**Stud-mount power thyristor with a flexible lead**

**Who needs it and why**
- Builders of rectifiers, welders and battery chargers need a one-way power switch. It screws into a heat sink and bolts to a busbar.
- Service staff replace it whole, with hand tools.

**Electrical duty**
- Carry 220 A mean in 50 Hz half-waves, with the heat sink face at 80 °C.
- Block 1,000 V.
- Surface path outside, from heat sink side to main lead: at least 14 mm.
- Survive 60,000 swings between no load and full load (20 per working day, ten years).

**Environment**
- Damp, dusty cabinets, -40 to 40 °C. No moisture may reach the chip.

**Fits**
- Heat sink: tapped M24 x 1.5, 22 mm deep. Tightened to 30 N m.
- Tool: 41 mm ring spanner, passed over the lead.
- Busbar: M10 bolt, 230 mm from the heat sink face. The lead may reach no further than 300 mm, or it touches the door.
- Firing circuit: two thin leads for M3 screws, also reaching 230 mm.

**Size and mass**
- Rigid part: no more than 80 mm above the heat sink face.
- Mass: no more than 600 g, since it is held in one hand while started in its thread.

**Volume and cost**
- 20,000 a year.
- Factory cost: 25 euros, chip included.

**Who makes it**
- We package power semiconductors. We do not process silicon, so chips come in finished.
- Two assemblers are available, which allows ten minutes of hand work per device.

The designer's answer:

**1. Turn the duty into amperes, degrees and newtons**

I choose a bought chip rated 250 A and 1,200 V, one step above the brief, and size everything else for 250 A. In half-waves that is 250 x π/2 = 393 A rms. The loss is estimated at 380 W.

The chip may reach 125 °C. With the heat sink face at 80 °C, 45 K remain, or 45/380 = 0.12 K/W from chip to seat. The chip's contacts need 10 to 20 MPa.

**2. Press the chip, do not solder it**

Soldering the chip to copper needs fewer pieces. But copper grows about 14 millionths per kelvin more than silicon. Over a 29 mm chip and 100 K that is 0.04 mm, repeated 60,000 times in a soft joint.

I clamp the chip dry, so the faces can slide. A 1.2 mm molybdenum disc, close to silicon in expansion, backs the whole chip. A 0.5 mm molybdenum washer and a 0.1 mm silver foil lie on the cathode side.

**3. Let the load set the clamp, not the height**

The cathode contact is 24 mm across with a 5.7 mm hole: 427 mm². A force of 5,250 N gives 12.3 MPa.

- Three nested disc springs, 31.5 mm across, supply it at 0.6 mm of their 0.9 mm travel. Two at the same travel would give 8.2 MPa, which is too little.
- A threaded nut could hold them, but thread friction can spread the force by a quarter. At this mean load that reaches down to 9.2 MPa.
- Instead, a ram holds the springs at 5,600 N while eight radial punches stake a steel tube over their rim. Height errors in the stack then do not change the load.

The tube is 34.5 mm outside and 32 mm inside. Its wall carries 5,250 N / 131 mm² = 40 MPa. Each stake reaches 0.75 mm over the springs. The eight bear on only about 19 mm², or 280 MPa, so their creep at full heat has to be measured.

**4. Take heat down through one piece of copper**

Stud, hexagon and pedestal are one piece of oxygen-free copper. The chip's disc sits 10.5 mm above the seat. Conduction through the disc (0.013 K/W) and the copper taken as a 30 mm column (0.038 K/W) costs 0.051 K/W, or 19 K. That leaves 26 K for silicon, dry contacts and the spreading of heat round the stud hole.

The hexagon is 8 mm high. Doubling it would add 103 g and bring the device to 608 g, over the limit.

Cost decides the blank. Turned from 41 mm hexagon bar, the base would use 384 g of copper for a piece of about 190 g. It is formed cold from a slug and only finished by turning.

**5. Keep 1,200 V apart inside the clamp**

The springs touch the staked tube, so they are at heat sink potential. The post they press on is cathode. A mica washer and an alumina washer part them.

The alumina has a neck 12 mm high that rises through the springs in one piece. The way over it, from spring to post, is 7.4 mm. Round the mica's rim it is 5 mm through gas. A PTFE liner and ring centre the stack.

**6. Seal it with ceramic**

A resin-filled housing is cheaper, but resin lets moisture through over ten years. I use an alumina cap on a steel skirt, filled with dry nitrogen.

- The ceramic is 35.5 mm across and 11.3 mm high. From the lower metal over its rounded edge to the top cup is 10.5 + 1.3 + 5.7 = 17.5 mm.
- Thin Kovar pieces, close to alumina in expansion, join it to steel and copper: a 0.35 mm cuff below and a 0.25 mm cup above. The cup also flexes as the hot post grows.
- The cap goes on after the chip, so its last joint must stay cool. A steel ring brazed to the base carries a 0.3 mm ridge, and one resistance pulse welds the skirt there.
- Skirt flange and ring are 40.5 mm across, so the 41 mm ring spanner passes.

**7. Bring the current out through cold joints**

Brazing the lead on last would heat the chip, and soldering takes hand time. One copper tube with a 2 mm gas-tight web has a socket for the post below and one for the rope above. Both are crimped. Stacking them in one tube ends the rigid part 69 mm above the seat.

The sections match: post 70 mm² at its narrowest, tube 67 between its crimps, rope 70, lug 75. The tube runs at 393/67 = 5.9 A/mm², and at 6.7 where a crimp leaves 59 mm². A 50 mm² rope would be the hot spot at 7.9.

The lug hole is 265 mm from the seat, which leaves 35 mm of slack to a bolt at 230 mm. A silicone sleeve covers the rope, because its lower end can approach the chip's temperature.

**8. Fire from the centre**

A silver-plated pin stands on the chip's centre pad, inside the post. Its spring has 0.4 mm wire, a 2.8 mm mean diameter and five active coils: about 2 N/mm. Pressed 1.3 mm, it gives 2.7 N. A moulded locator and an alumina plunger insulate it. The wire leaves by a slanted hole and ends in a Kovar tube, pinched shut on it.

**Making, at 20,000 a year**

- Base, cathode post, cathode tube, gate pin: cold-formed copper; no undercuts in the formed shape. Base and tube are finished by turning, the post by drilling.
- Weld ring, retaining tube, PTFE rings: turned from tube.
- Skirt, cuff, cup: blanked and drawn; even walls and round corners.
- Discs, washers, foil: blanked; the molybdenum faces are lapped.
- Alumina pieces: pressed and fired; insulator and insulating washer are then ground.
- Gate locator: moulded in glass-filled PPS with 0.6° draft.
- Gate spring: coiled from stainless wire.
- Lug, gate tube, sleeve: cut from stock tube; the lug is flattened and pierced.
- Bought: chip, disc springs, rope, wires, M3 ring terminals, heat-shrink tube.

**Assembly**

1. Braze the ring to the base, lap the pedestal while it is open, laser-weld the retaining tube on, plate.
2. Braze skirt, cuff, insulator, cup, cathode tube and gate tube into a cap. Plate and leak-test.
3. Load liner, disc, chip, foil, washer and upper ring.
4. Build the gate contact and weld its wire on. Put the three washers on the post, then press the contact in.
5. Lower the post, add the springs, press and stake.
6. Thread the gate wire, seat the cap, weld it in nitrogen, crimp the post, pinch the gate tube.
7. Crimp rope and red wire into the tube, slide the sleeve on, crimp the lug.
8. Solder the gate lead, shrink the boot and the gate sleeve on, slide the terminal sleeves onto the wires, crimp the terminals, shrink their sleeves, test.

**Check against the brief**

- 220 A at an 80 °C face: to be tested; conduction takes 19 of 45 K.
- 1,000 V: chip rated 1,200 V; the assembly is to be tested.
- 14 mm surface path to the main lead: met in nominal sizes only: 14.3 mm at the worst place, where the gate tube and the braze in its socket bridge part of the way (12.8 + 1.45 mm of ceramic); 17.5 mm elsewhere. Whether tolerances and spread braze stay within the 0.3 mm left is to be worked out.
- 60,000 load swings: to be tested.
- Moisture and -40 to 40 °C: to be tested, with a leak test on every cap and, as the ring weld and the pinch come later, on every finished device.
- M24 x 1.5, 22 mm deep: met, stud 19 mm long.
- 30 N m: about 6,250 N of pull on 370 mm² is 17 MPa; to be tested with torsion.
- 41 mm ring spanner over the lead: met, 40.5 mm; weld flash must stay inside that.
- M10 bolt, 230 to 300 mm: reach met, 10.5 mm hole at 265 mm, end of the lug at 275 mm. Whether the short rope bows easily enough to take up 35 mm, with the bolt straight above, is to be tested.
- M3 leads to 230 mm: met, about 270 mm.
- Rigid height 80 mm: met, 69 mm.
- Mass 600 g: met, 505 g.
- 20,000 a year with ten minutes of hand work: to be tested; threading the gate wire is the slow step.
- 25 euros: not costed, so not shown; chip, pieces and labour must be added up before release. Cold-formed copper, drawn sheet, cut stock and bought springs serve it.

Weak spots that stay open:

- The gate tube is near cathode potential and only 12.8 mm along the ceramic from the lower metal, less than the 14 mm asked for the main lead. The buyer must say whether 14 mm applies here too; if so, the ceramic must grow by at least 1.2 mm.
- Settling of the stack costs an estimated 13% of the clamp force per 0.1 mm, so about 0.14 mm brings the contact to 10 MPa. If the load swings settle it further, it needs springs that give the same load at a longer travel; stiffer ones would lose force faster.
- The short inner gaps rely on dry gas, so a leak ends the device's life. The leak rate that ten years allow is still to be calculated.

design.py (build123d, millimetres) builds the pieces and their assembly, and ends with product, the parts list, where each made piece names the folder of its shop programs. Its other words: joins: how the copies of a body hold; after: joints that move first; cables: drawn only; order: each copy with the way it comes from, and how far; stands: false if it is held, hung or bolted down; mounted: what a wall, door or bench holds; along: threaded on before the wire is fixed; tube: a soft hose that may be pinched shut; part_of: the larger machine; in_place: wound, tied or threaded where it sits; yearly: how many are made in a year; spec: the ratings, loads, sizes and flows of such a product; tools: tool points with their payload; harnesses: wires and cables with their ends, holds and runs, cut to length; fills: oil, gas, sand, potting or vacuum in a vessel, not drawn; tolerances: datums, sizes and fits that matter, by piece.

FILE: design.py
"""Stud-mount power thyristor, 250 A, 1200 V, with pressure contacts and a flexible cathode lead."""
from math import atan, degrees, pi, radians, tan

from build123d import *


# Heights (_Z) run along the axis, from the seating face toward the lug.
PLAY, WIDE_PLAY = 0.2, 0.3  # on the diameter; wide for PTFE and fired ceramic
LEAD_IN = 0.3

# Base (anode): stud ISO 261 M24 x 1.5, hexagon ISO 272
STUD_D, PITCH, STUD_L, STUD_CHAMFER = 24, 1.5, 19, 1
RELIEF_D, RELIEF_W, CENTRE_D = 21.7, 3, 7
HEX_AF, HEX_D, HEX_H, HEX_CHAMFER = 41, 45, 8, 1.4
SEAT_D, FLANGE_D, RING_T = 40, 40.5, 1.5
PEDESTAL_D, PEDESTAL_H = 30, 0.5
BOSS_H = 2  # the boss centres the weld ring and the retaining tube
RIDGE_D, RIDGE_W, RIDGE_H = 39, 0.4, 0.3  # weld projection

# Clamped stack
RETAINER_D, RETAINER_BORE, RETAINER_H = 34.5, 32, 15
STAKES, STAKE_R, STAKE_DEPTH = 8, 5, 1
LINER_H, UPPER_RING_H = 8, 1.5
CHIP_D, CHIP_T, BEVEL_W, BEVEL_ANGLE = 29, 0.5, 2, 6
COAT_BORE, COAT_H = 24.4, 1.2
ANODE_T, FOIL_T, MOLY_T = 1.2, 0.1, 0.5
HEAD_D, HEAD_H, STEM_D, POST_H, EDGE = 24, 2.5, 11, 39, 0.5
MICA_D, MICA_T, ALUMINA_T, NECK_D, NECK_H = 28, 0.3, 1.5, 14, 12
WASHER_D, WASHER_T = 20, 1
DISCS, DISC_D, DISC_BORE, DISC_T = 3, 31.5, 16.3, 1.25  # DIN 2093 B 31.5, nested
DISC_FREE_CONE, DISC_CONE = 0.9, 0.3  # as sold, and as clamped
CLAMP_N = 5250  # 12 MPa on the cathode

# Gate contact
POCKET_D, LOCATOR_GRIP, LOCATOR_BORE, LOCATOR_H, LOCATOR_WALL, DRAFT = 5.7, 0.08, 3.8, 7, 0.9, 0.6
WIRE_BORE, WIRE_BORE_H, WINDOW_H, WINDOW_ANGLE = 4.2, 13, 11.5, 45
PIN_D, PIN_L, PIN_HEAD_D, PIN_HEAD_H = 1, 11, 2, 0.5  # with the spring free, 2 mm of it stand out of the locator
PLUNGER_H = 2
SPRING_D, SPRING_WIRE, SPRING_FREE = 3.2, 0.4, 5.5

# Cap
SKIRT_D, SKIRT_T, SKIRT_R = 36.5, 0.5, 0.5
CUFF_T, CUFF_H, CUFF_R, CUFF_LAP = 0.35, 2.8, 0.7, 1.1
CERAMIC_D, CERAMIC_H, CERAMIC_R, CERAMIC_Z = 35.5, 11.3, 0.8, 25.7
CERAMIC_BORE, CERAMIC_ROOF = 30, 4
SPIGOT_D, SPIGOT_H, RECESS_D, RECESS_H = 31.4, 0.5, 18.5, 0.8
CUP_D, CUP_H, CUP_T, CUP_R = 22.5, 3, 0.25, 0.7
TUBE_D, TUBE_L = 15, 36
TUBE_BORE, FOOT_D, POST_SOCKET, WEB = 11.8, 13, 20, 2
# Crimps: from and to (heights), flats, across them outside and inside. Each takes 12% off the metal's section
POST_CRIMP, ROPE_CRIMP = (43, 50, 6, 12.8, 9.8), (58, 68, 2, 8.5, 5.4)
GATE_R, GATE_ANGLE = 14.3, -40
GATE_D, GATE_WALL, GATE_L, GATE_FLAT = 3, 0.4, 13, 4
GATE_SOCKET, GATE_HOLE, GATE_HOLE_R = 2, 1.2, 13.8
FUNNEL_D, FUNNEL_R, FUNNEL_H = 3, 12.9, 1.6

# Cathode lead: 70 mm2 rope in a sleeve, tube lug for an M10 bolt
ROPE_D, SLEEVE_D, SLEEVE_BORE, SLEEVE_PLAY, SLEEVE_Z = STEM_D, 14, 12, 1.5, 75  # the sleeve stops short of both crimps, where the rope fans out
LUG_D, LUG_WALL, LUG_L, LUG_Z = 15, 1.8, 54, 221
LUG_TWIST, LUG_SAG = 5, 4
PALM_L, PALM_R, LUG_HOLE, HOLE_FROM_END = 24, 1.5, 10.5, 10
BARREL_W, BARREL_H, BARREL_L, BARREL_BORE = 17, 9, 16, (13.8, 4.8)  # the strands lose 12% of their section
DENT_W, DENT_L, DENT_DEPTH = 9, 14, 1
RUN_OUT = 1.2  # diameters in which a flattened tube is round again

# Shrunk sleeves
SHRINK_WALL, SHRINK_GRIP, SHRUNK_BORE = 0.4, 0.1, 1.6
GATE_SLEEVE_D, GATE_SLEEVE_L, GATE_SLEEVE_LEAN = 3.2, 29, 2.4
TERMINAL_SLEEVE_L, TERMINAL_SLEEVE_WALL = 9.5, 0.3
BOOT_Z = 40
BOOT_ROWS = [  # height, then the inside radius over the red wire and at 45, 90, 135 and 180 degrees from it
    (0, 7.4, 7.4, 7.4, 7.4, 7.4), (1, 7.4, 7.4, 7.4, 7.4, 7.4), (3, 7.4, 7.4, 7.3, 7.4, 7.4), (6, 7.4, 7.3, 7.1, 7.3, 7.4),
    (9, 7.4, 7.3, 7.1, 7.3, 7.4), (12, 7.5, 7.5, 7.5, 7.5, 7.5), (15, 7.6, 7.5, 7.5, 7.5, 7.5), (18, 7.8, 7.5, 7, 7.5, 7.6),
    (21, 7.6, 7.4, 6.2, 7.4, 7.5), (24, 7.6, 7.3, 5.7, 7.3, 7.5), (27, 8, 7.3, 5.9, 7.3, 7.5), (29, 8, 7.5, 6.8, 7.4, 7.5),
    (31, 8.2, 7.5, 7, 7.2, 7.3), (35, 8.9, 7.4, 7, 7, 7), (39, 9.7, 7.6, 7, 7, 7), (44, 11.3, 8, 7, 7, 7), (49, 12.6, 8.3, 7, 7, 7),
    (54, 11.5, 8.1, 7, 7, 7), (58, 10, 7.7, 7, 7, 7), (61, 9.1, 7.4, 7, 7, 7), (62, 8.9, 7.3, 7, 7, 7), (63, 8.8, 7.3, 7, 7, 7)]

# Ring terminals of the control leads, for M3 screws
EYE_D, EYE_HOLE, EYE_T, EYE_REACH = 7, 3.2, 0.7, 9
SHANK_D, SHANK_BORE, SHANK_L = 2.6, 1.1, 5

RETAINER_Z = HEX_H + RING_T
FLOOR_Z = HEX_H + BOSS_H
FLANGE_Z = RETAINER_Z + RIDGE_H
ANODE_Z = FLOOR_Z + PEDESTAL_H
CHIP_Z = ANODE_Z + ANODE_T
FOIL_Z = CHIP_Z + CHIP_T
POST_Z = FOIL_Z + FOIL_T + MOLY_T
MICA_Z = POST_Z + HEAD_H
ALUMINA_Z = MICA_Z + MICA_T
DISC_Z = ALUMINA_Z + ALUMINA_T + WASHER_T
STAKE_Z = DISC_Z + DISCS * DISC_T + DISC_CONE
TOP_Z = CERAMIC_Z + CERAMIC_H
TUBE_Z = TOP_Z - CERAMIC_ROOF
MOUTH_Z = TUBE_Z + TUBE_L
GATE_Z = TOP_Z - GATE_SOCKET
SKIRT_H = CERAMIC_Z - CUFF_H + CUFF_LAP - FLANGE_Z
FOOT_L = CERAMIC_ROOF + CUP_H
SLEEVE_L = LUG_Z - SLEEVE_Z - SLEEVE_PLAY
BOSS_D = RETAINER_BORE - PLAY  # 0.08 of the play is left at brazing heat
LINER_D, LINER_BORE = RETAINER_BORE - WIDE_PLAY, PEDESTAL_D + WIDE_PLAY
STEM_HOLE, NECK_HOLE, CUFF_HOLE = STEM_D + 2 * PLAY, NECK_D + 2 * PLAY, SPIGOT_D + WIDE_PLAY
RIDGE_IN, RIDGE_OUT = (RIDGE_D - RIDGE_W) / 2, (RIDGE_D + RIDGE_W) / 2
LOCATOR_D = POCKET_D + LOCATOR_GRIP
SPRING_L = FOIL_T + MOLY_T + LOCATOR_H - LOCATOR_WALL - PLUNGER_H - PIN_HEAD_H
UP = (Align.CENTER, Align.CENTER, Align.MIN)


def ring(d, bore, height, lead_in=0):
    with BuildPart() as part:
        with BuildSketch():
            Circle(d / 2)
            Circle(bore / 2, mode=Mode.SUBTRACT)
        extrude(amount=height)
        if lead_in:
            chamfer(part.edges().group_by(Axis.Z)[-1].sort_by(SortBy.RADIUS)[0], lead_in)
    return part.part


def flat_width(d, wall):
    """Width of a tube that is pressed shut."""
    return pi * (d - wall) / 2 + wall


def slot_loft(rows):
    """A solid through round-ended sections: height, width, thickness and, if any, a shift along X and Y."""
    with BuildPart() as part:
        for z, width, thickness, *aside in rows:
            with BuildSketch(Plane((*(aside or (0, 0)), z), x_dir=(1, 0, 0))):
                SlotOverall(max(width, thickness + 0.02), thickness)
        loft(ruled=True)
    return part.part


def crimped_rod(d, length, foot_z, crimps, inside):
    """A rod that stands at foot_z, with the outside or inside flats of the crimps; they run out at 45 degrees."""
    with BuildPart() as rod:
        Cylinder(d / 2, length, align=UP)
        for start, stop, flats, *across in crimps:
            low, high, r = start - foot_z, stop - foot_z, across[inside] / 2
            with BuildSketch(*[Plane.YZ.rotated((0, 0, 360 * k / flats)) for k in range(flats)]):
                Polygon((r, low), (r + d, low - d), (r + d, high + d), (r, high), align=None)
            extrude(amount=d, both=True, mode=Mode.SUBTRACT)
    return rod.part


def make_base():
    with BuildPart() as base:
        with BuildSketch(Plane.XZ):
            Polygon((0, CENTRE_D / 2 - STUD_L), (CENTRE_D / 2, -STUD_L), (STUD_D / 2 - STUD_CHAMFER, -STUD_L),
                    (STUD_D / 2, STUD_CHAMFER - STUD_L), (STUD_D / 2, -RELIEF_W), (RELIEF_D / 2, -RELIEF_W), (RELIEF_D / 2, 0),
                    (SEAT_D / 2, 0), (HEX_D / 2, HEX_CHAMFER), (HEX_D / 2, HEX_H - HEX_CHAMFER), (FLANGE_D / 2, HEX_H),
                    (BOSS_D / 2, HEX_H), (BOSS_D / 2, FLOOR_Z),
                    (PEDESTAL_D / 2, FLOOR_Z), (PEDESTAL_D / 2, ANODE_Z), (0, ANODE_Z), align=None)
        revolve(axis=Axis.Z)
        with BuildSketch():
            Circle(HEX_D)
            RegularPolygon(HEX_AF / 2, 6, major_radius=False, mode=Mode.SUBTRACT)
        extrude(amount=HEX_H, mode=Mode.SUBTRACT)
    return base.part


def make_weld_ring():
    # The ridge gathers the weld current. It is drawn whole; the weld flattens it and the cap sinks as far
    with BuildPart() as part:
        with BuildSketch(Plane.XZ):
            Polygon((RETAINER_BORE / 2, 0), (FLANGE_D / 2, 0), (FLANGE_D / 2, RING_T), (RIDGE_OUT + RIDGE_H, RING_T), (RIDGE_OUT, RING_T + RIDGE_H),
                    (RIDGE_IN, RING_T + RIDGE_H), (RIDGE_IN - RIDGE_H, RING_T), (RETAINER_BORE / 2, RING_T), align=None)
        revolve(axis=Axis.Z)
    return part.part


def make_retaining_tube():
    """Opposed radial punches stake its rim inward over the loaded disc springs; no forming force passes through the chip."""
    with BuildPart() as tube:
        add(ring(RETAINER_D, RETAINER_BORE, RETAINER_H, LEAD_IN))
        for d, mode in ((RETAINER_BORE, Mode.ADD), (RETAINER_D, Mode.SUBTRACT)):
            with BuildSketch(Plane.XY.offset(STAKE_Z - RETAINER_Z)):
                with PolarLocations(d / 2 + STAKE_R - STAKE_DEPTH, STAKES):
                    Circle(STAKE_R)
                Circle(RETAINER_D / 2, mode=Mode.INTERSECT)
            extrude(amount=RETAINER_Z + RETAINER_H - STAKE_Z, mode=mode)
    return tube.part


def make_liner():
    return ring(LINER_D, LINER_BORE, LINER_H, LEAD_IN)


def make_upper_centring_ring():
    """It lies on the chip's edge coat."""
    return ring(PEDESTAL_D, HEAD_D + WIDE_PLAY, UPPER_RING_H, LEAD_IN)


def make_anode_disc():
    with BuildPart() as disc:
        Cylinder(PEDESTAL_D / 2, ANODE_T, align=UP)
    return disc.part


def make_chip():
    """The anode disc backs all of it. The bevel weakens the field at the rim; the silicone coat seals it, and centres chip, foil and washer."""
    rim, edge, bore = CHIP_T - BEVEL_W * tan(radians(BEVEL_ANGLE)), PEDESTAL_D / 2, COAT_BORE / 2
    bevel = [(CHIP_D / 2, 0), (CHIP_D / 2, rim), (CHIP_D / 2 - BEVEL_W, CHIP_T)]
    with BuildPart() as chip:
        with BuildSketch(Plane.XZ):
            Polygon((0, 0), *bevel, (0, CHIP_T), align=None)  # silicon
            Polygon((edge, 0), (edge, COAT_H), (bore + LEAD_IN, COAT_H), (bore, CHIP_T), *bevel[::-1], align=None)  # coat
        revolve(axis=Axis.Z)
    return chip.part


def make_cathode_foil():
    return ring(HEAD_D, POCKET_D, FOIL_T)


def make_cathode_washer():
    return ring(HEAD_D, POCKET_D, MOLY_T)


def make_cathode_post(length=POST_H, crimps=(POST_CRIMP,)):
    """The crimp of the cathode tube necks its stem."""
    with BuildPart() as post:
        Cylinder(HEAD_D / 2, HEAD_H, align=UP)
        add(crimped_rod(STEM_D, length, POST_Z, crimps, inside=True))
        chamfer(post.edges().group_by(Axis.Z)[-1], EDGE)
        Cylinder(POCKET_D / 2, LOCATOR_H, align=UP, mode=Mode.SUBTRACT)
        Cylinder(WIRE_BORE / 2, WIRE_BORE_H, align=UP, mode=Mode.SUBTRACT)
        with Locations(Pos(Z=WINDOW_H) * Rot(Y=WINDOW_ANGLE)):  # the slant turns the gate wire out as it is pushed up
            Cylinder(WIRE_BORE / 2, STEM_D, align=UP, mode=Mode.SUBTRACT)
    return post.part


def make_mica_washer():
    return ring(MICA_D, STEM_HOLE, MICA_T)


def make_insulating_washer():
    with BuildPart() as washer:
        add(ring(HEAD_D, STEM_HOLE, ALUMINA_T))
        add(ring(NECK_D, STEM_HOLE, NECK_H))
    return washer.part


def make_pressure_washer():
    return ring(WASHER_D, NECK_HOLE, WASHER_T)


def make_disc_spring():
    with BuildPart() as spring:
        with BuildSketch(Plane.XZ):
            Polygon((DISC_BORE / 2, 0), (DISC_D / 2, DISC_CONE), (DISC_D / 2, DISC_CONE + DISC_T), (DISC_BORE / 2, DISC_T), align=None)
        revolve(axis=Axis.Z)
    return spring.part


def make_gate_locator():
    """Its taper enters the post freely, and wedges at the mouth."""
    with BuildPart() as cup:
        with BuildSketch():
            Circle(LOCATOR_D / 2)
        extrude(amount=LOCATOR_H, taper=DRAFT)
        with BuildSketch():
            Circle(LOCATOR_BORE / 2)
        extrude(amount=LOCATOR_H - LOCATOR_WALL, taper=DRAFT, mode=Mode.SUBTRACT)
        Hole(PIN_D / 2 + PLAY)
    return cup.part


def make_gate_plunger():
    return ring(LOCATOR_BORE - 2 * PLAY, PIN_D + PLAY, PLUNGER_H)


def make_gate_spring():
    return ring(SPRING_D, SPRING_D - 2 * SPRING_WIRE, SPRING_L)


def make_gate_pin():
    with BuildPart() as pin:
        Cylinder(PIN_HEAD_D / 2, PIN_HEAD_H, align=UP)
        Cylinder(PIN_D / 2, PIN_L, align=UP)
    return pin.part


def drawn(corners, thickness, radius):
    """A drawn shell about Z: corners of its mid-line (r, z), sheet thickness, mid-line radii."""
    with BuildPart() as shell:
        with BuildSketch(Plane.XZ):
            with BuildLine():
                FilletPolyline(*corners, radius=radius)
            trace(line_width=thickness)
        revolve(axis=Axis.Z)
    return shell.part


SKIRT_MID, CUFF_MID, CUP_MID = (SKIRT_D - SKIRT_T) / 2, (SKIRT_D + PLAY + CUFF_T) / 2, (FOOT_D + PLAY + CUP_T) / 2
SKIRT_LINE = [(SKIRT_MID, SKIRT_H), (SKIRT_MID, SKIRT_T / 2), (FLANGE_D / 2, SKIRT_T / 2)]
CUFF_LINE = [(CUFF_HOLE / 2, CUFF_H - CUFF_T / 2), (CUFF_MID, CUFF_H - CUFF_T / 2), (CUFF_MID, 0)]
CUP_LINE = [(CUP_MID, CUP_H), (CUP_MID, CUP_T / 2), (CUP_D / 2, CUP_T / 2)]
SKIRT_RADIUS, CUFF_RADIUS, CUP_RADIUS = SKIRT_R + SKIRT_T / 2, CUFF_R + CUFF_T / 2, CUP_R + CUP_T / 2


def make_skirt():
    return drawn(SKIRT_LINE, SKIRT_T, SKIRT_RADIUS)


def make_seal_cuff():
    """Only its edge laps the skirt, at the height that the brazing jig sets; 2 mm of free wall and bend keep the steel's shrinkage off the ceramic."""
    return drawn(CUFF_LINE, CUFF_T, CUFF_RADIUS)


def make_top_cup():
    """Its flange spans the ceramic's recess, and flexes as the hot post grows."""
    return drawn(CUP_LINE, CUP_T, CUP_RADIUS)


def make_insulator():
    """Its spigot centres it in the cuff, and its hole centres the cathode tube with the top cup."""
    roof = CERAMIC_H - CERAMIC_ROOF
    with BuildPart() as ceramic:
        Cylinder(CERAMIC_D / 2, CERAMIC_H, align=UP)
        fillet(ceramic.edges().sort_by(Axis.Z)[-1], CERAMIC_R)
        Cylinder(CERAMIC_BORE / 2, roof, align=UP, mode=Mode.SUBTRACT)
        with Locations((0, 0, -SPIGOT_H)):
            add(ring(SPIGOT_D, CERAMIC_BORE, SPIGOT_H))
        with Locations((0, 0, CERAMIC_H)):
            CounterBoreHole((FOOT_D + WIDE_PLAY) / 2, RECESS_D / 2, RECESS_H)
        with Locations((GATE_R, 0, CERAMIC_H)):
            Hole((GATE_D + PLAY) / 2, GATE_SOCKET)
        for r, z, d in ((FUNNEL_R, roof, FUNNEL_D), (GATE_HOLE_R, roof + FUNNEL_H, GATE_HOLE), (GATE_HOLE_R, CERAMIC_H, GATE_HOLE)):
            with BuildSketch(Plane((r, 0, z), x_dir=(1, 0, 0))):  # a funnel leads the gate wire into its tube
                Circle(d / 2)
        loft(ruled=True, mode=Mode.SUBTRACT)
    return ceramic.part


def make_cathode_tube(length=TUBE_L, socket=POST_SOCKET, crimps=(POST_CRIMP, ROPE_CRIMP)):
    """Two sockets and a gas-tight web; its shoulder stands on the top cup. A hexagon crimp grips the post, a flat one the rope."""
    with BuildPart() as tube:
        add(crimped_rod(TUBE_D, length, TUBE_Z, crimps, inside=False))
        add(crimped_rod(TUBE_BORE, length, TUBE_Z, crimps, inside=True), mode=Mode.SUBTRACT)
        add(ring(TUBE_D, FOOT_D, FOOT_L), mode=Mode.SUBTRACT)
        with Locations((0, 0, socket)):
            Cylinder(TUBE_BORE / 2, WEB, align=UP)
    return tube.part


def make_flattened_tube(d, wall, length, flat, aside=0):
    """A tube whose upper end is pressed shut, aside of its axis along Y."""
    width, shut = flat_width(d, wall), length - flat
    with BuildPart() as tube:
        add(slot_loft([(0, d, d), (shut - RUN_OUT * d, d, d), (shut, width, 2 * wall, 0, aside), (length, width, 2 * wall, 0, aside)]))
        bore = d - 2 * wall
        add(slot_loft([(0, bore, bore), (shut - RUN_OUT * d, bore, bore), (shut, width - 2 * wall, 0.05, 0, aside)]), mode=Mode.SUBTRACT)
    return tube.part


def make_gate_tube():
    return make_flattened_tube(GATE_D, GATE_WALL, GATE_L, GATE_FLAT)


def make_main_lug():
    """A flattened tube, as crimped on the rope. Palm and barrel are flush on the dented side, which lies on the busbar."""
    width, shut, flush = flat_width(LUG_D, LUG_WALL), LUG_L - PALM_L, LUG_WALL - BARREL_H / 2
    palm, rope = (width, 2 * LUG_WALL, 0, flush), (*BARREL_BORE, 0, DENT_DEPTH / 2)
    with BuildPart() as lug:
        add(slot_loft([(0, BARREL_W, BARREL_H), (BARREL_L, BARREL_W, BARREL_H), (shut, *palm), (LUG_L, *palm)]))
        add(slot_loft([(0, *rope), (BARREL_L, *rope), (shut, width - 2 * LUG_WALL, 0.05, 0, flush)]), mode=Mode.SUBTRACT)
        with BuildSketch(Plane.XZ.offset(BARREL_H / 2 - DENT_DEPTH)):  # the crimping punch's dent
            RectangleRounded(DENT_W, 2 * DENT_L, 1)
        extrude(amount=DENT_DEPTH, taper=-30, mode=Mode.SUBTRACT)
        with BuildSketch(Plane.XZ) as outline:  # the end bulges as the tube is flattened
            Circle(LUG_L)
            Rectangle(width + PLAY, 3 * LUG_L, mode=Mode.INTERSECT)
            fillet(outline.vertices(), PALM_R)
        extrude(amount=LUG_D, both=True, mode=Mode.INTERSECT)
        with Locations(Plane((0, 0, LUG_L - HOLE_FROM_END), z_dir=(0, 1, 0))):
            Hole(LUG_HOLE / 2)
    return lug.part


def make_lead_sleeve():
    return ring(SLEEVE_D, SLEEVE_BORE, SLEEVE_L)


def make_boot():
    """Heat-shrink tube, as shrunk over the cathode tube, the red wire's slack bow and the lead sleeve."""
    with BuildPart() as boot:
        for wall, mode in ((SHRINK_WALL, Mode.ADD), (0, Mode.SUBTRACT)):
            for z, reach, front, side, back, behind in BOOT_ROWS:
                radii = [behind, back, side, front, reach, front, side, back]
                with BuildSketch(Plane.XY.offset(z)):
                    with BuildLine():
                        Spline([Vector(-r - wall, 0).rotate(Axis.Z, 45 * k) for k, r in enumerate(radii)], periodic=True)
                    make_face()
            loft(mode=mode)
    return boot.part


def make_gate_sleeve():
    """Adhesive-lined heat-shrink tube, as shrunk: it grips the gate tube and the wire, and takes a pull off the solder."""
    root, width, tip = GATE_D - SHRINK_GRIP, flat_width(GATE_D, GATE_WALL), GATE_L - GATE_SOCKET
    joint = GATE_SLEEVE_D - 2 * SHRINK_WALL
    on_tube = [(0, root, root), (tip - GATE_FLAT - RUN_OUT * GATE_D, root, root), (tip - GATE_FLAT, width, joint), (tip, width, joint)]
    on_wire = [(tip + GATE_D, GATE_SLEEVE_LEAN / 3), (GATE_SLEEVE_L, GATE_SLEEVE_LEAN)]
    with BuildPart() as sleeve:
        for walls, d, mode in ((2 * SHRINK_WALL, GATE_SLEEVE_D, Mode.ADD), (0, SHRUNK_BORE, Mode.SUBTRACT)):
            add(slot_loft([(z, w + walls, t + walls) for z, w, t in on_tube] + [(z, d, d, lean, 0) for z, lean in on_wire]), mode=mode)
    return sleeve.part


def make_ring_terminal():
    """Eye at the origin, barrel toward -Y."""
    with BuildPart() as terminal:
        with BuildSketch():
            Circle(EYE_D / 2)
            Rectangle(SHANK_D, EYE_REACH - SHANK_L, align=(Align.CENTER, Align.MAX))
            Circle(EYE_HOLE / 2, mode=Mode.SUBTRACT)
        extrude(amount=EYE_T)
        with BuildSketch(Plane.XZ.offset(EYE_REACH)):  # as sold, before it is crimped on its wire
            with Locations((0, SHANK_D / 2)):
                Circle(SHANK_D / 2)
                Circle(SHANK_BORE / 2, mode=Mode.SUBTRACT)
        extrude(amount=-SHANK_L)
    return terminal.part


def make_terminal_sleeve():
    """Heat-shrink tube, as shrunk over a terminal's barrel and its wire."""
    rows = [(0, SHANK_D - SHRINK_GRIP), (SHANK_L, SHANK_D - SHRINK_GRIP), (SHANK_L + SHANK_D, SHRUNK_BORE), (TERMINAL_SLEEVE_L, SHRUNK_BORE)]
    with BuildPart() as sleeve:
        with BuildSketch(Plane.XZ):
            Polygon(*[(d / 2 + TERMINAL_SLEEVE_WALL, z) for z, d in rows], *[(d / 2, z) for z, d in rows[::-1]], align=None)
        revolve(axis=Axis.Z)
    return sleeve.part


TILT = degrees(atan((HEX_AF - SLEEVE_D) / 2 / (LUG_Z - HEX_H)))
LYING = Pos(Y=HEX_H) * Rot(X=-90 - TILT) * Pos(0, -HEX_AF / 2, -HEX_H)
AXIS = LYING.z_axis.direction


def at(z, r=0, turn=GATE_ANGLE):
    """A place on the thyristor: height over the seat, and radius toward the gate."""
    return LYING * Rot(Z=turn) * Pos(r, 0, z)


def point(place):
    return [round(v, 2) for v in place.position]


LUG = at(LUG_Z, turn=LUG_TWIST) * Rot(X=-LUG_SAG)
EYES = [Pos(53.5, 272, 3.5) * Rot(Z=-20) * Rot(Y=60) * Pos(Z=-EYE_T / 2),  # gate
        Pos(43, 269.5, TERMINAL_SLEEVE_WALL) * Rot(Z=-29)]  # auxiliary cathode
BARRELS = [eye * Pos(0, SHANK_L - EYE_REACH, SHANK_D / 2) * Rot(X=90) for eye in EYES]
ENTRIES = [point(barrel * Pos(Z=TERMINAL_SLEEVE_L + 2)) for barrel in BARRELS]
INNER_WAY = [point(at(z, r)) for z, r in ((29, 5), (30, 11), (TUBE_Z, GATE_HOLE_R))]
GATE_GRIP = at(TOP_Z + GATE_SLEEVE_L, GATE_R + GATE_SLEEVE_LEAN) * Rot(Y=6) * Pos(Z=-5)
GATE_WAY = [[15, 85, 26], [19.5, 105.5, 24], [24, 131.5, 21], [29, 162, 17], [32.5, 184, 14], [36, 214.5, 10], [41.5, 237, 7], ENTRIES[0]]
CATHODE_WAY = [*(point(at(z, r)) for z, r in ((SLEEVE_Z, 8), (80, 9), (89, 11.7), (95, 10.2), (102, 8))),
               point(at(112, 8, -65)), point(at(123, 8, -75)), [6.6, 142, 17], [14, 167.5, 14], [22, 200, 10], [29.5, 231.5, 5], ENTRIES[1]]

if __name__ == "__main__":
    disc_spring, terminal, terminal_sleeve = make_disc_spring(), make_ring_terminal(), make_terminal_sleeve()
    assembly = Compound(children=[
        at(0, turn=0) * make_base(),  # Base-1
        at(HEX_H) * make_weld_ring(),  # Weld ring-1
        at(RETAINER_Z) * make_retaining_tube(),  # Retaining tube-1
        at(FLOOR_Z) * make_liner(),  # Liner-1
        at(ANODE_Z) * make_anode_disc(),  # Anode disc-1
        at(CHIP_Z) * make_chip(),  # Thyristor chip-1
        at(CHIP_Z + COAT_H) * make_upper_centring_ring(),  # Upper centring ring-1
        at(FOIL_Z) * make_cathode_foil(),  # Cathode foil-1
        at(FOIL_Z + FOIL_T) * make_cathode_washer(),  # Cathode washer-1
        at(POST_Z) * make_cathode_post(),  # Cathode post-1
        at(POST_Z) * make_gate_locator(),  # Gate locator-1
        at(FOIL_Z) * make_gate_pin(),  # Gate pin-1
        at(FOIL_Z + PIN_HEAD_H) * make_gate_plunger(),  # Gate plunger-1
        at(FOIL_Z + PIN_HEAD_H + PLUNGER_H) * make_gate_spring(),  # Gate spring-1
        at(MICA_Z) * make_mica_washer(),  # Mica washer-1
        at(ALUMINA_Z) * make_insulating_washer(),  # Insulating washer-1
        at(DISC_Z - WASHER_T) * make_pressure_washer(),  # Pressure washer-1
        *[at(DISC_Z + k * DISC_T) * disc_spring for k in range(DISCS)],  # Disc spring
        at(FLANGE_Z) * make_skirt(),  # Skirt-1
        at(CERAMIC_Z - CUFF_H) * make_seal_cuff(),  # Seal cuff-1
        at(CERAMIC_Z) * make_insulator(),  # Insulator-1
        at(TOP_Z) * make_top_cup(),  # Top cup-1
        at(TUBE_Z) * make_cathode_tube(),  # Cathode tube-1
        at(GATE_Z, GATE_R) * make_gate_tube(),  # Gate tube-1
        at(SLEEVE_Z) * make_lead_sleeve(),  # Lead sleeve-1
        LUG * make_main_lug(),  # Main lug-1
        at(BOOT_Z) * make_boot(),  # Boot-1
        at(TOP_Z, GATE_R) * make_gate_sleeve(),  # Gate sleeve-1
        *[eye * terminal for eye in EYES],  # Ring terminal
        *[barrel * terminal_sleeve for barrel in BARRELS],  # Terminal sleeve
    ])


def made(name, material, finish, **more):
    return {name: {"folder": name.lower().replace(" ", "_"), "material": material, "finish": finish, **more}}


def heat_shrink(size, length, colour, grams):
    return {"bought": f"heat-shrink tube {size}, {length} long, 135 C", "material": "polyolefin", "finish": f"{colour} plastic", "grams": grams, "flexible": True}


def put(*copies, way=1, travel=60):
    return [{"put": [copy], "from": list(way * AXIS), "travel": travel} for copy in copies]


def end(copy, by, place, way=1, **more):
    return {"on": copy, "by": by, "at": point(place), "out": list(way * AXIS), **more}


def in_socket(r):
    """The cathode tube's upper socket is itself the ferrule."""
    return {"drawn": "Cathode tube-1", "by": "ferrule", "at": point(at(MOUTH_Z, r)), "out": list(AXIS)}


def crimped(k):
    mouth = BARRELS[k] * Pos(Z=SHANK_L)
    return {"drawn": f"Ring terminal-{k + 1}", "by": "ring M3", "at": point(mouth), "out": list(mouth.z_axis.direction)}


product = {
    "name": "Stud-mount power thyristor with flexible lead",
    "yearly": 20000,
    "pieces": {
        **made("Base", "copper OFHC", "nickel", threads=[{"male": True, "d": STUD_D, "pitch": PITCH, "from": [0, 0, -STUD_L], "to": [0, 0, -RELIEF_W]}]),
        **made("Weld ring", "mild steel S235", "nickel"),
        **made("Retaining tube", "structural steel S355", "nickel", set=True),
        **made("Liner", "PTFE", "white plastic"),
        **made("Anode disc", "molybdenum", "nickel"),
        "Thyristor chip": {"bought": f"thyristor chip, {PEDESTAL_D} mm over its passivated edge, centre gate, 1200 V 250 A",
                           "material": "silicon", "finish": "dark grey plastic", "grams": 1},
        **made("Upper centring ring", "PTFE", "white plastic"),
        **made("Cathode foil", "fine silver", "silver"),
        **made("Cathode washer", "molybdenum", "nickel"),
        **made("Cathode post", "copper OFHC", "nickel", set=True),
        **made("Gate locator", "PPS-GF40", "brown plastic"),
        **made("Gate pin", "copper ETP", "silver"),
        **made("Gate plunger", "ceramic Al2O3", "white ceramic"),
        **made("Gate spring", "stainless steel 304", "stainless steel"),
        **made("Mica washer", "mica sheet", "beige plastic"),
        **made("Insulating washer", "ceramic Al2O3", "white ceramic"),
        **made("Pressure washer", "spring steel", "steel"),
        "Disc spring": {"bought": f"disc spring DIN 2093 B {DISC_D} x {DISC_BORE} x {DISC_T}, {DISC_T + DISC_FREE_CONE} high, 51CrV4 hardened, tempered and preset",
                        "material": "spring steel", "finish": "steel", "grams": 5.6},
        **made("Skirt", "steel DC01", "nickel"),
        **made("Seal cuff", "nickel alloy Kovar", "nickel"),
        **made("Insulator", "ceramic Al2O3", "white ceramic"),
        **made("Top cup", "nickel alloy Kovar", "nickel"),
        **made("Cathode tube", "copper OFHC", "nickel", set=True),
        **made("Gate tube", "nickel alloy Kovar", "nickel", set=True),
        **made("Lead sleeve", "silicone", "#dc140a plastic"),
        **made("Main lug", "copper ETP", "nickel", set=True),
        "Ring terminal": {"bought": "crimp ring terminal M3, 0.25 to 0.5 mm2, tinned", "material": "brass C260", "finish": "tin", "grams": 0.4},
        "Boot": heat_shrink("18/9", BOOT_ROWS[-1][0], "#f04632", 1.5),
        "Gate sleeve": heat_shrink("4.8/1.6, adhesive-lined", GATE_SLEEVE_L, "black", 0.2),
        "Terminal sleeve": heat_shrink("3.2/1.6", TERMINAL_SLEEVE_L, "black", 0.05),
    },
    "joins": [
        ["Weld ring-1", "Base-1", "braze"],
        ["Retaining tube-1", "Weld ring-1", "weld"],  # by laser, all round, once the pedestal has been lapped in the open
        ["Gate locator-1", "Cathode post-1", "press"],
        ["Seal cuff-1", "Skirt-1", "braze"], ["Insulator-1", "Seal cuff-1", "braze"], ["Top cup-1", "Insulator-1", "braze"],
        ["Cathode tube-1", "Top cup-1", "braze"], ["Gate tube-1", "Insulator-1", "braze"],
        # A ram beds the stack and holds the springs' rim at 5600 N, of which CLAMP_N stays once the stakes have given 0.05; the punches ride on the ram
        ["Retaining tube-1", f"Disc spring-{DISCS}", "stake"],
        ["Skirt-1", "Weld ring-1", "weld"],  # one resistance pulse all round, in dry nitrogen
        ["Cathode tube-1", "Cathode post-1", "crimp"],
        # These four are shrunk on with hot air
        ["Boot-1", "Cathode tube-1", "press"], ["Boot-1", "Lead sleeve-1", "press"], ["Gate sleeve-1", "Gate tube-1", "press"],
        *[[f"Terminal sleeve-{k}", f"Ring terminal-{k}", "press"] for k in (1, 2)],
    ],
    "harnesses": [
        # One solid silver-plated conductor, lap-welded on the pin's free end before the gate contact goes into the post.
        # It is cut long, stripped and threaded through the gate tube; a pinch weld seals the tube on it, and the rest is trimmed
        {"name": "Inner gate wire", "after": "Gate locator-1",
         "ends": {"pin": end("Gate pin-1", "weld", at(FOIL_Z + PIN_L)),
                  "tube": end("Gate tube-1", "weld", at(GATE_Z + GATE_L - GATE_FLAT - 1, GATE_R), way=-1, after="@cap")},
         "runs": [["pin", 28, *INNER_WAY, "tube"]],
         "wires": [["G", "pin.1", "tube.1", "AWG26 solid PTFE white", 0.2]]},
        # The bare strands are crimped straight into tube and lug, and reach the bottom of both barrels; red is the sleeve
        {"name": "Main lead", "after": "@cap",  # 250 A mean in half-waves is 393 A rms
         "ends": {"tube": in_socket(0), "lug": {"drawn": "Main lug-1", "by": "ring M10", "at": point(LUG), "out": list(-AXIS)}},
         "runs": [["tube", LUG_Z - MOUTH_Z, "lug"]],
         "cables": [{"kind": "1x70 bare copper rope", "d": ROPE_D, "from": "tube", "to": "lug", "cores": [["K", "1", "1", "red", 393]]}]},
        {"name": "Gate lead", "after": "Main lug-1",  # its stripped end is soldered along the side of the pinch
         "ends": {"tube": end("Gate tube-1", "solder", at(GATE_Z + GATE_L - GATE_FLAT / 2, GATE_R) * Pos(Y=GATE_WALL)), "eye": crimped(0)},
         "holds": {"grip": {"by": "Gate sleeve-1", "at": point(GATE_GRIP), "along": list(GATE_GRIP.z_axis.direction), "after": "Gate sleeve-1"}},
         "runs": [{"dressed": True, "via": ["tube", "grip", *GATE_WAY, "eye"]}],
         "wires": [["G", "tube.1", "eye.1", "AWG22 silicone white", 0.2]]},
        {"name": "Auxiliary cathode lead", "after": "@cap",  # crimped in with the rope; a slack bow under the boot lets the lead bend
         "ends": {"tube": in_socket(TUBE_BORE / 2), "eye": crimped(1)},
         "runs": [{"dressed": True, "via": ["tube", *CATHODE_WAY, "eye"]}],
         "wires": [["K", "tube.1", "eye.1", "AWG22 silicone red", 0.2]]},
    ],
    "order": [
        *put("Base-1", "Weld ring-1", "Retaining tube-1"),
        *put("Liner-1", "Anode disc-1", "Thyristor chip-1", "Cathode foil-1", "Cathode washer-1", "Upper centring ring-1"),
        {"group": "gate", "steps": put("Gate pin-1", "Gate plunger-1", "Gate spring-1", "Gate locator-1")},
        {"group": "post", "steps": [*put("Cathode post-1", "Mica washer-1", "Insulating washer-1", "Pressure washer-1"), *put("@gate", way=-1)]},
        *put("@post", *(f"Disc spring-{k + 1}" for k in range(DISCS))),
        {"group": "cap", "steps": put("Skirt-1", "Seal cuff-1", "Insulator-1", "Top cup-1", "Cathode tube-1", "Gate tube-1")},
        *put("@cap", "Lead sleeve-1", "Main lug-1"),
        {"put": ["Boot-1"], "in_place": "shrunk"},
        {"put": ["Gate sleeve-1"], "in_place": "shrunk"},
        *[{"put": [f"Ring terminal-{k + 1}"], "from": list(-barrel.z_axis.direction), "travel": 15} for k, barrel in enumerate(BARRELS)],
        *[{"put": [f"Terminal sleeve-{k}"], "in_place": "shrunk"} for k in (1, 2)],  # they wait on the wires from before the crimp
    ],
    "fills": [{"in": "Insulator-1", "of": "nitrogen", "litres": 0.005}],
    "stands": False, "mounted": ["Base-1"], "part_of": "controlled rectifier",
    "tolerances": {"Base": {"general": "ISO 2768-mK", "datums": [[RETAINER_BORE / 2, 0, 0]],
                            "features": [{"at": [0, 0, ANODE_Z], "place": 0.02, "ra": 0.4},  # lapped flat within 0.005
                                         {"at": [BOSS_D / 2, 0, HEX_H + BOSS_H / 2], "size": "h8"},
                                         {"at": [PEDESTAL_D / 2, 0, FLOOR_Z + PEDESTAL_H / 2], "size": "h10"}]},
                   "Weld ring": {"general": "ISO 2768-fH", "datums": [[RETAINER_D / 2, 0, 0]],
                                 "features": [{"at": [RETAINER_BORE / 2, 0, RING_T / 2], "size": "H9"}]}},
    "spec": {"volts": 1200, "amps": 250, "hz": 50, "ka": 6, "watts_lost": 380, "cooling": "AF",
             "grams": 505,  # with its leads
             "celsius": [-40, 125], "hot": {"Thyristor chip-1": 125},
             "loads": [{"on": "Retaining tube-1", "newtons": CLAMP_N, "way": list(AXIS)}],
             "mates": [["Base-1", "M24x1.5"], ["Main lug-1", "lug M10"]],
             "swap": {"pull": list(AXIS), "grip": "Base-1", "release": "unscrew", "live": False, "tools": True}},
}
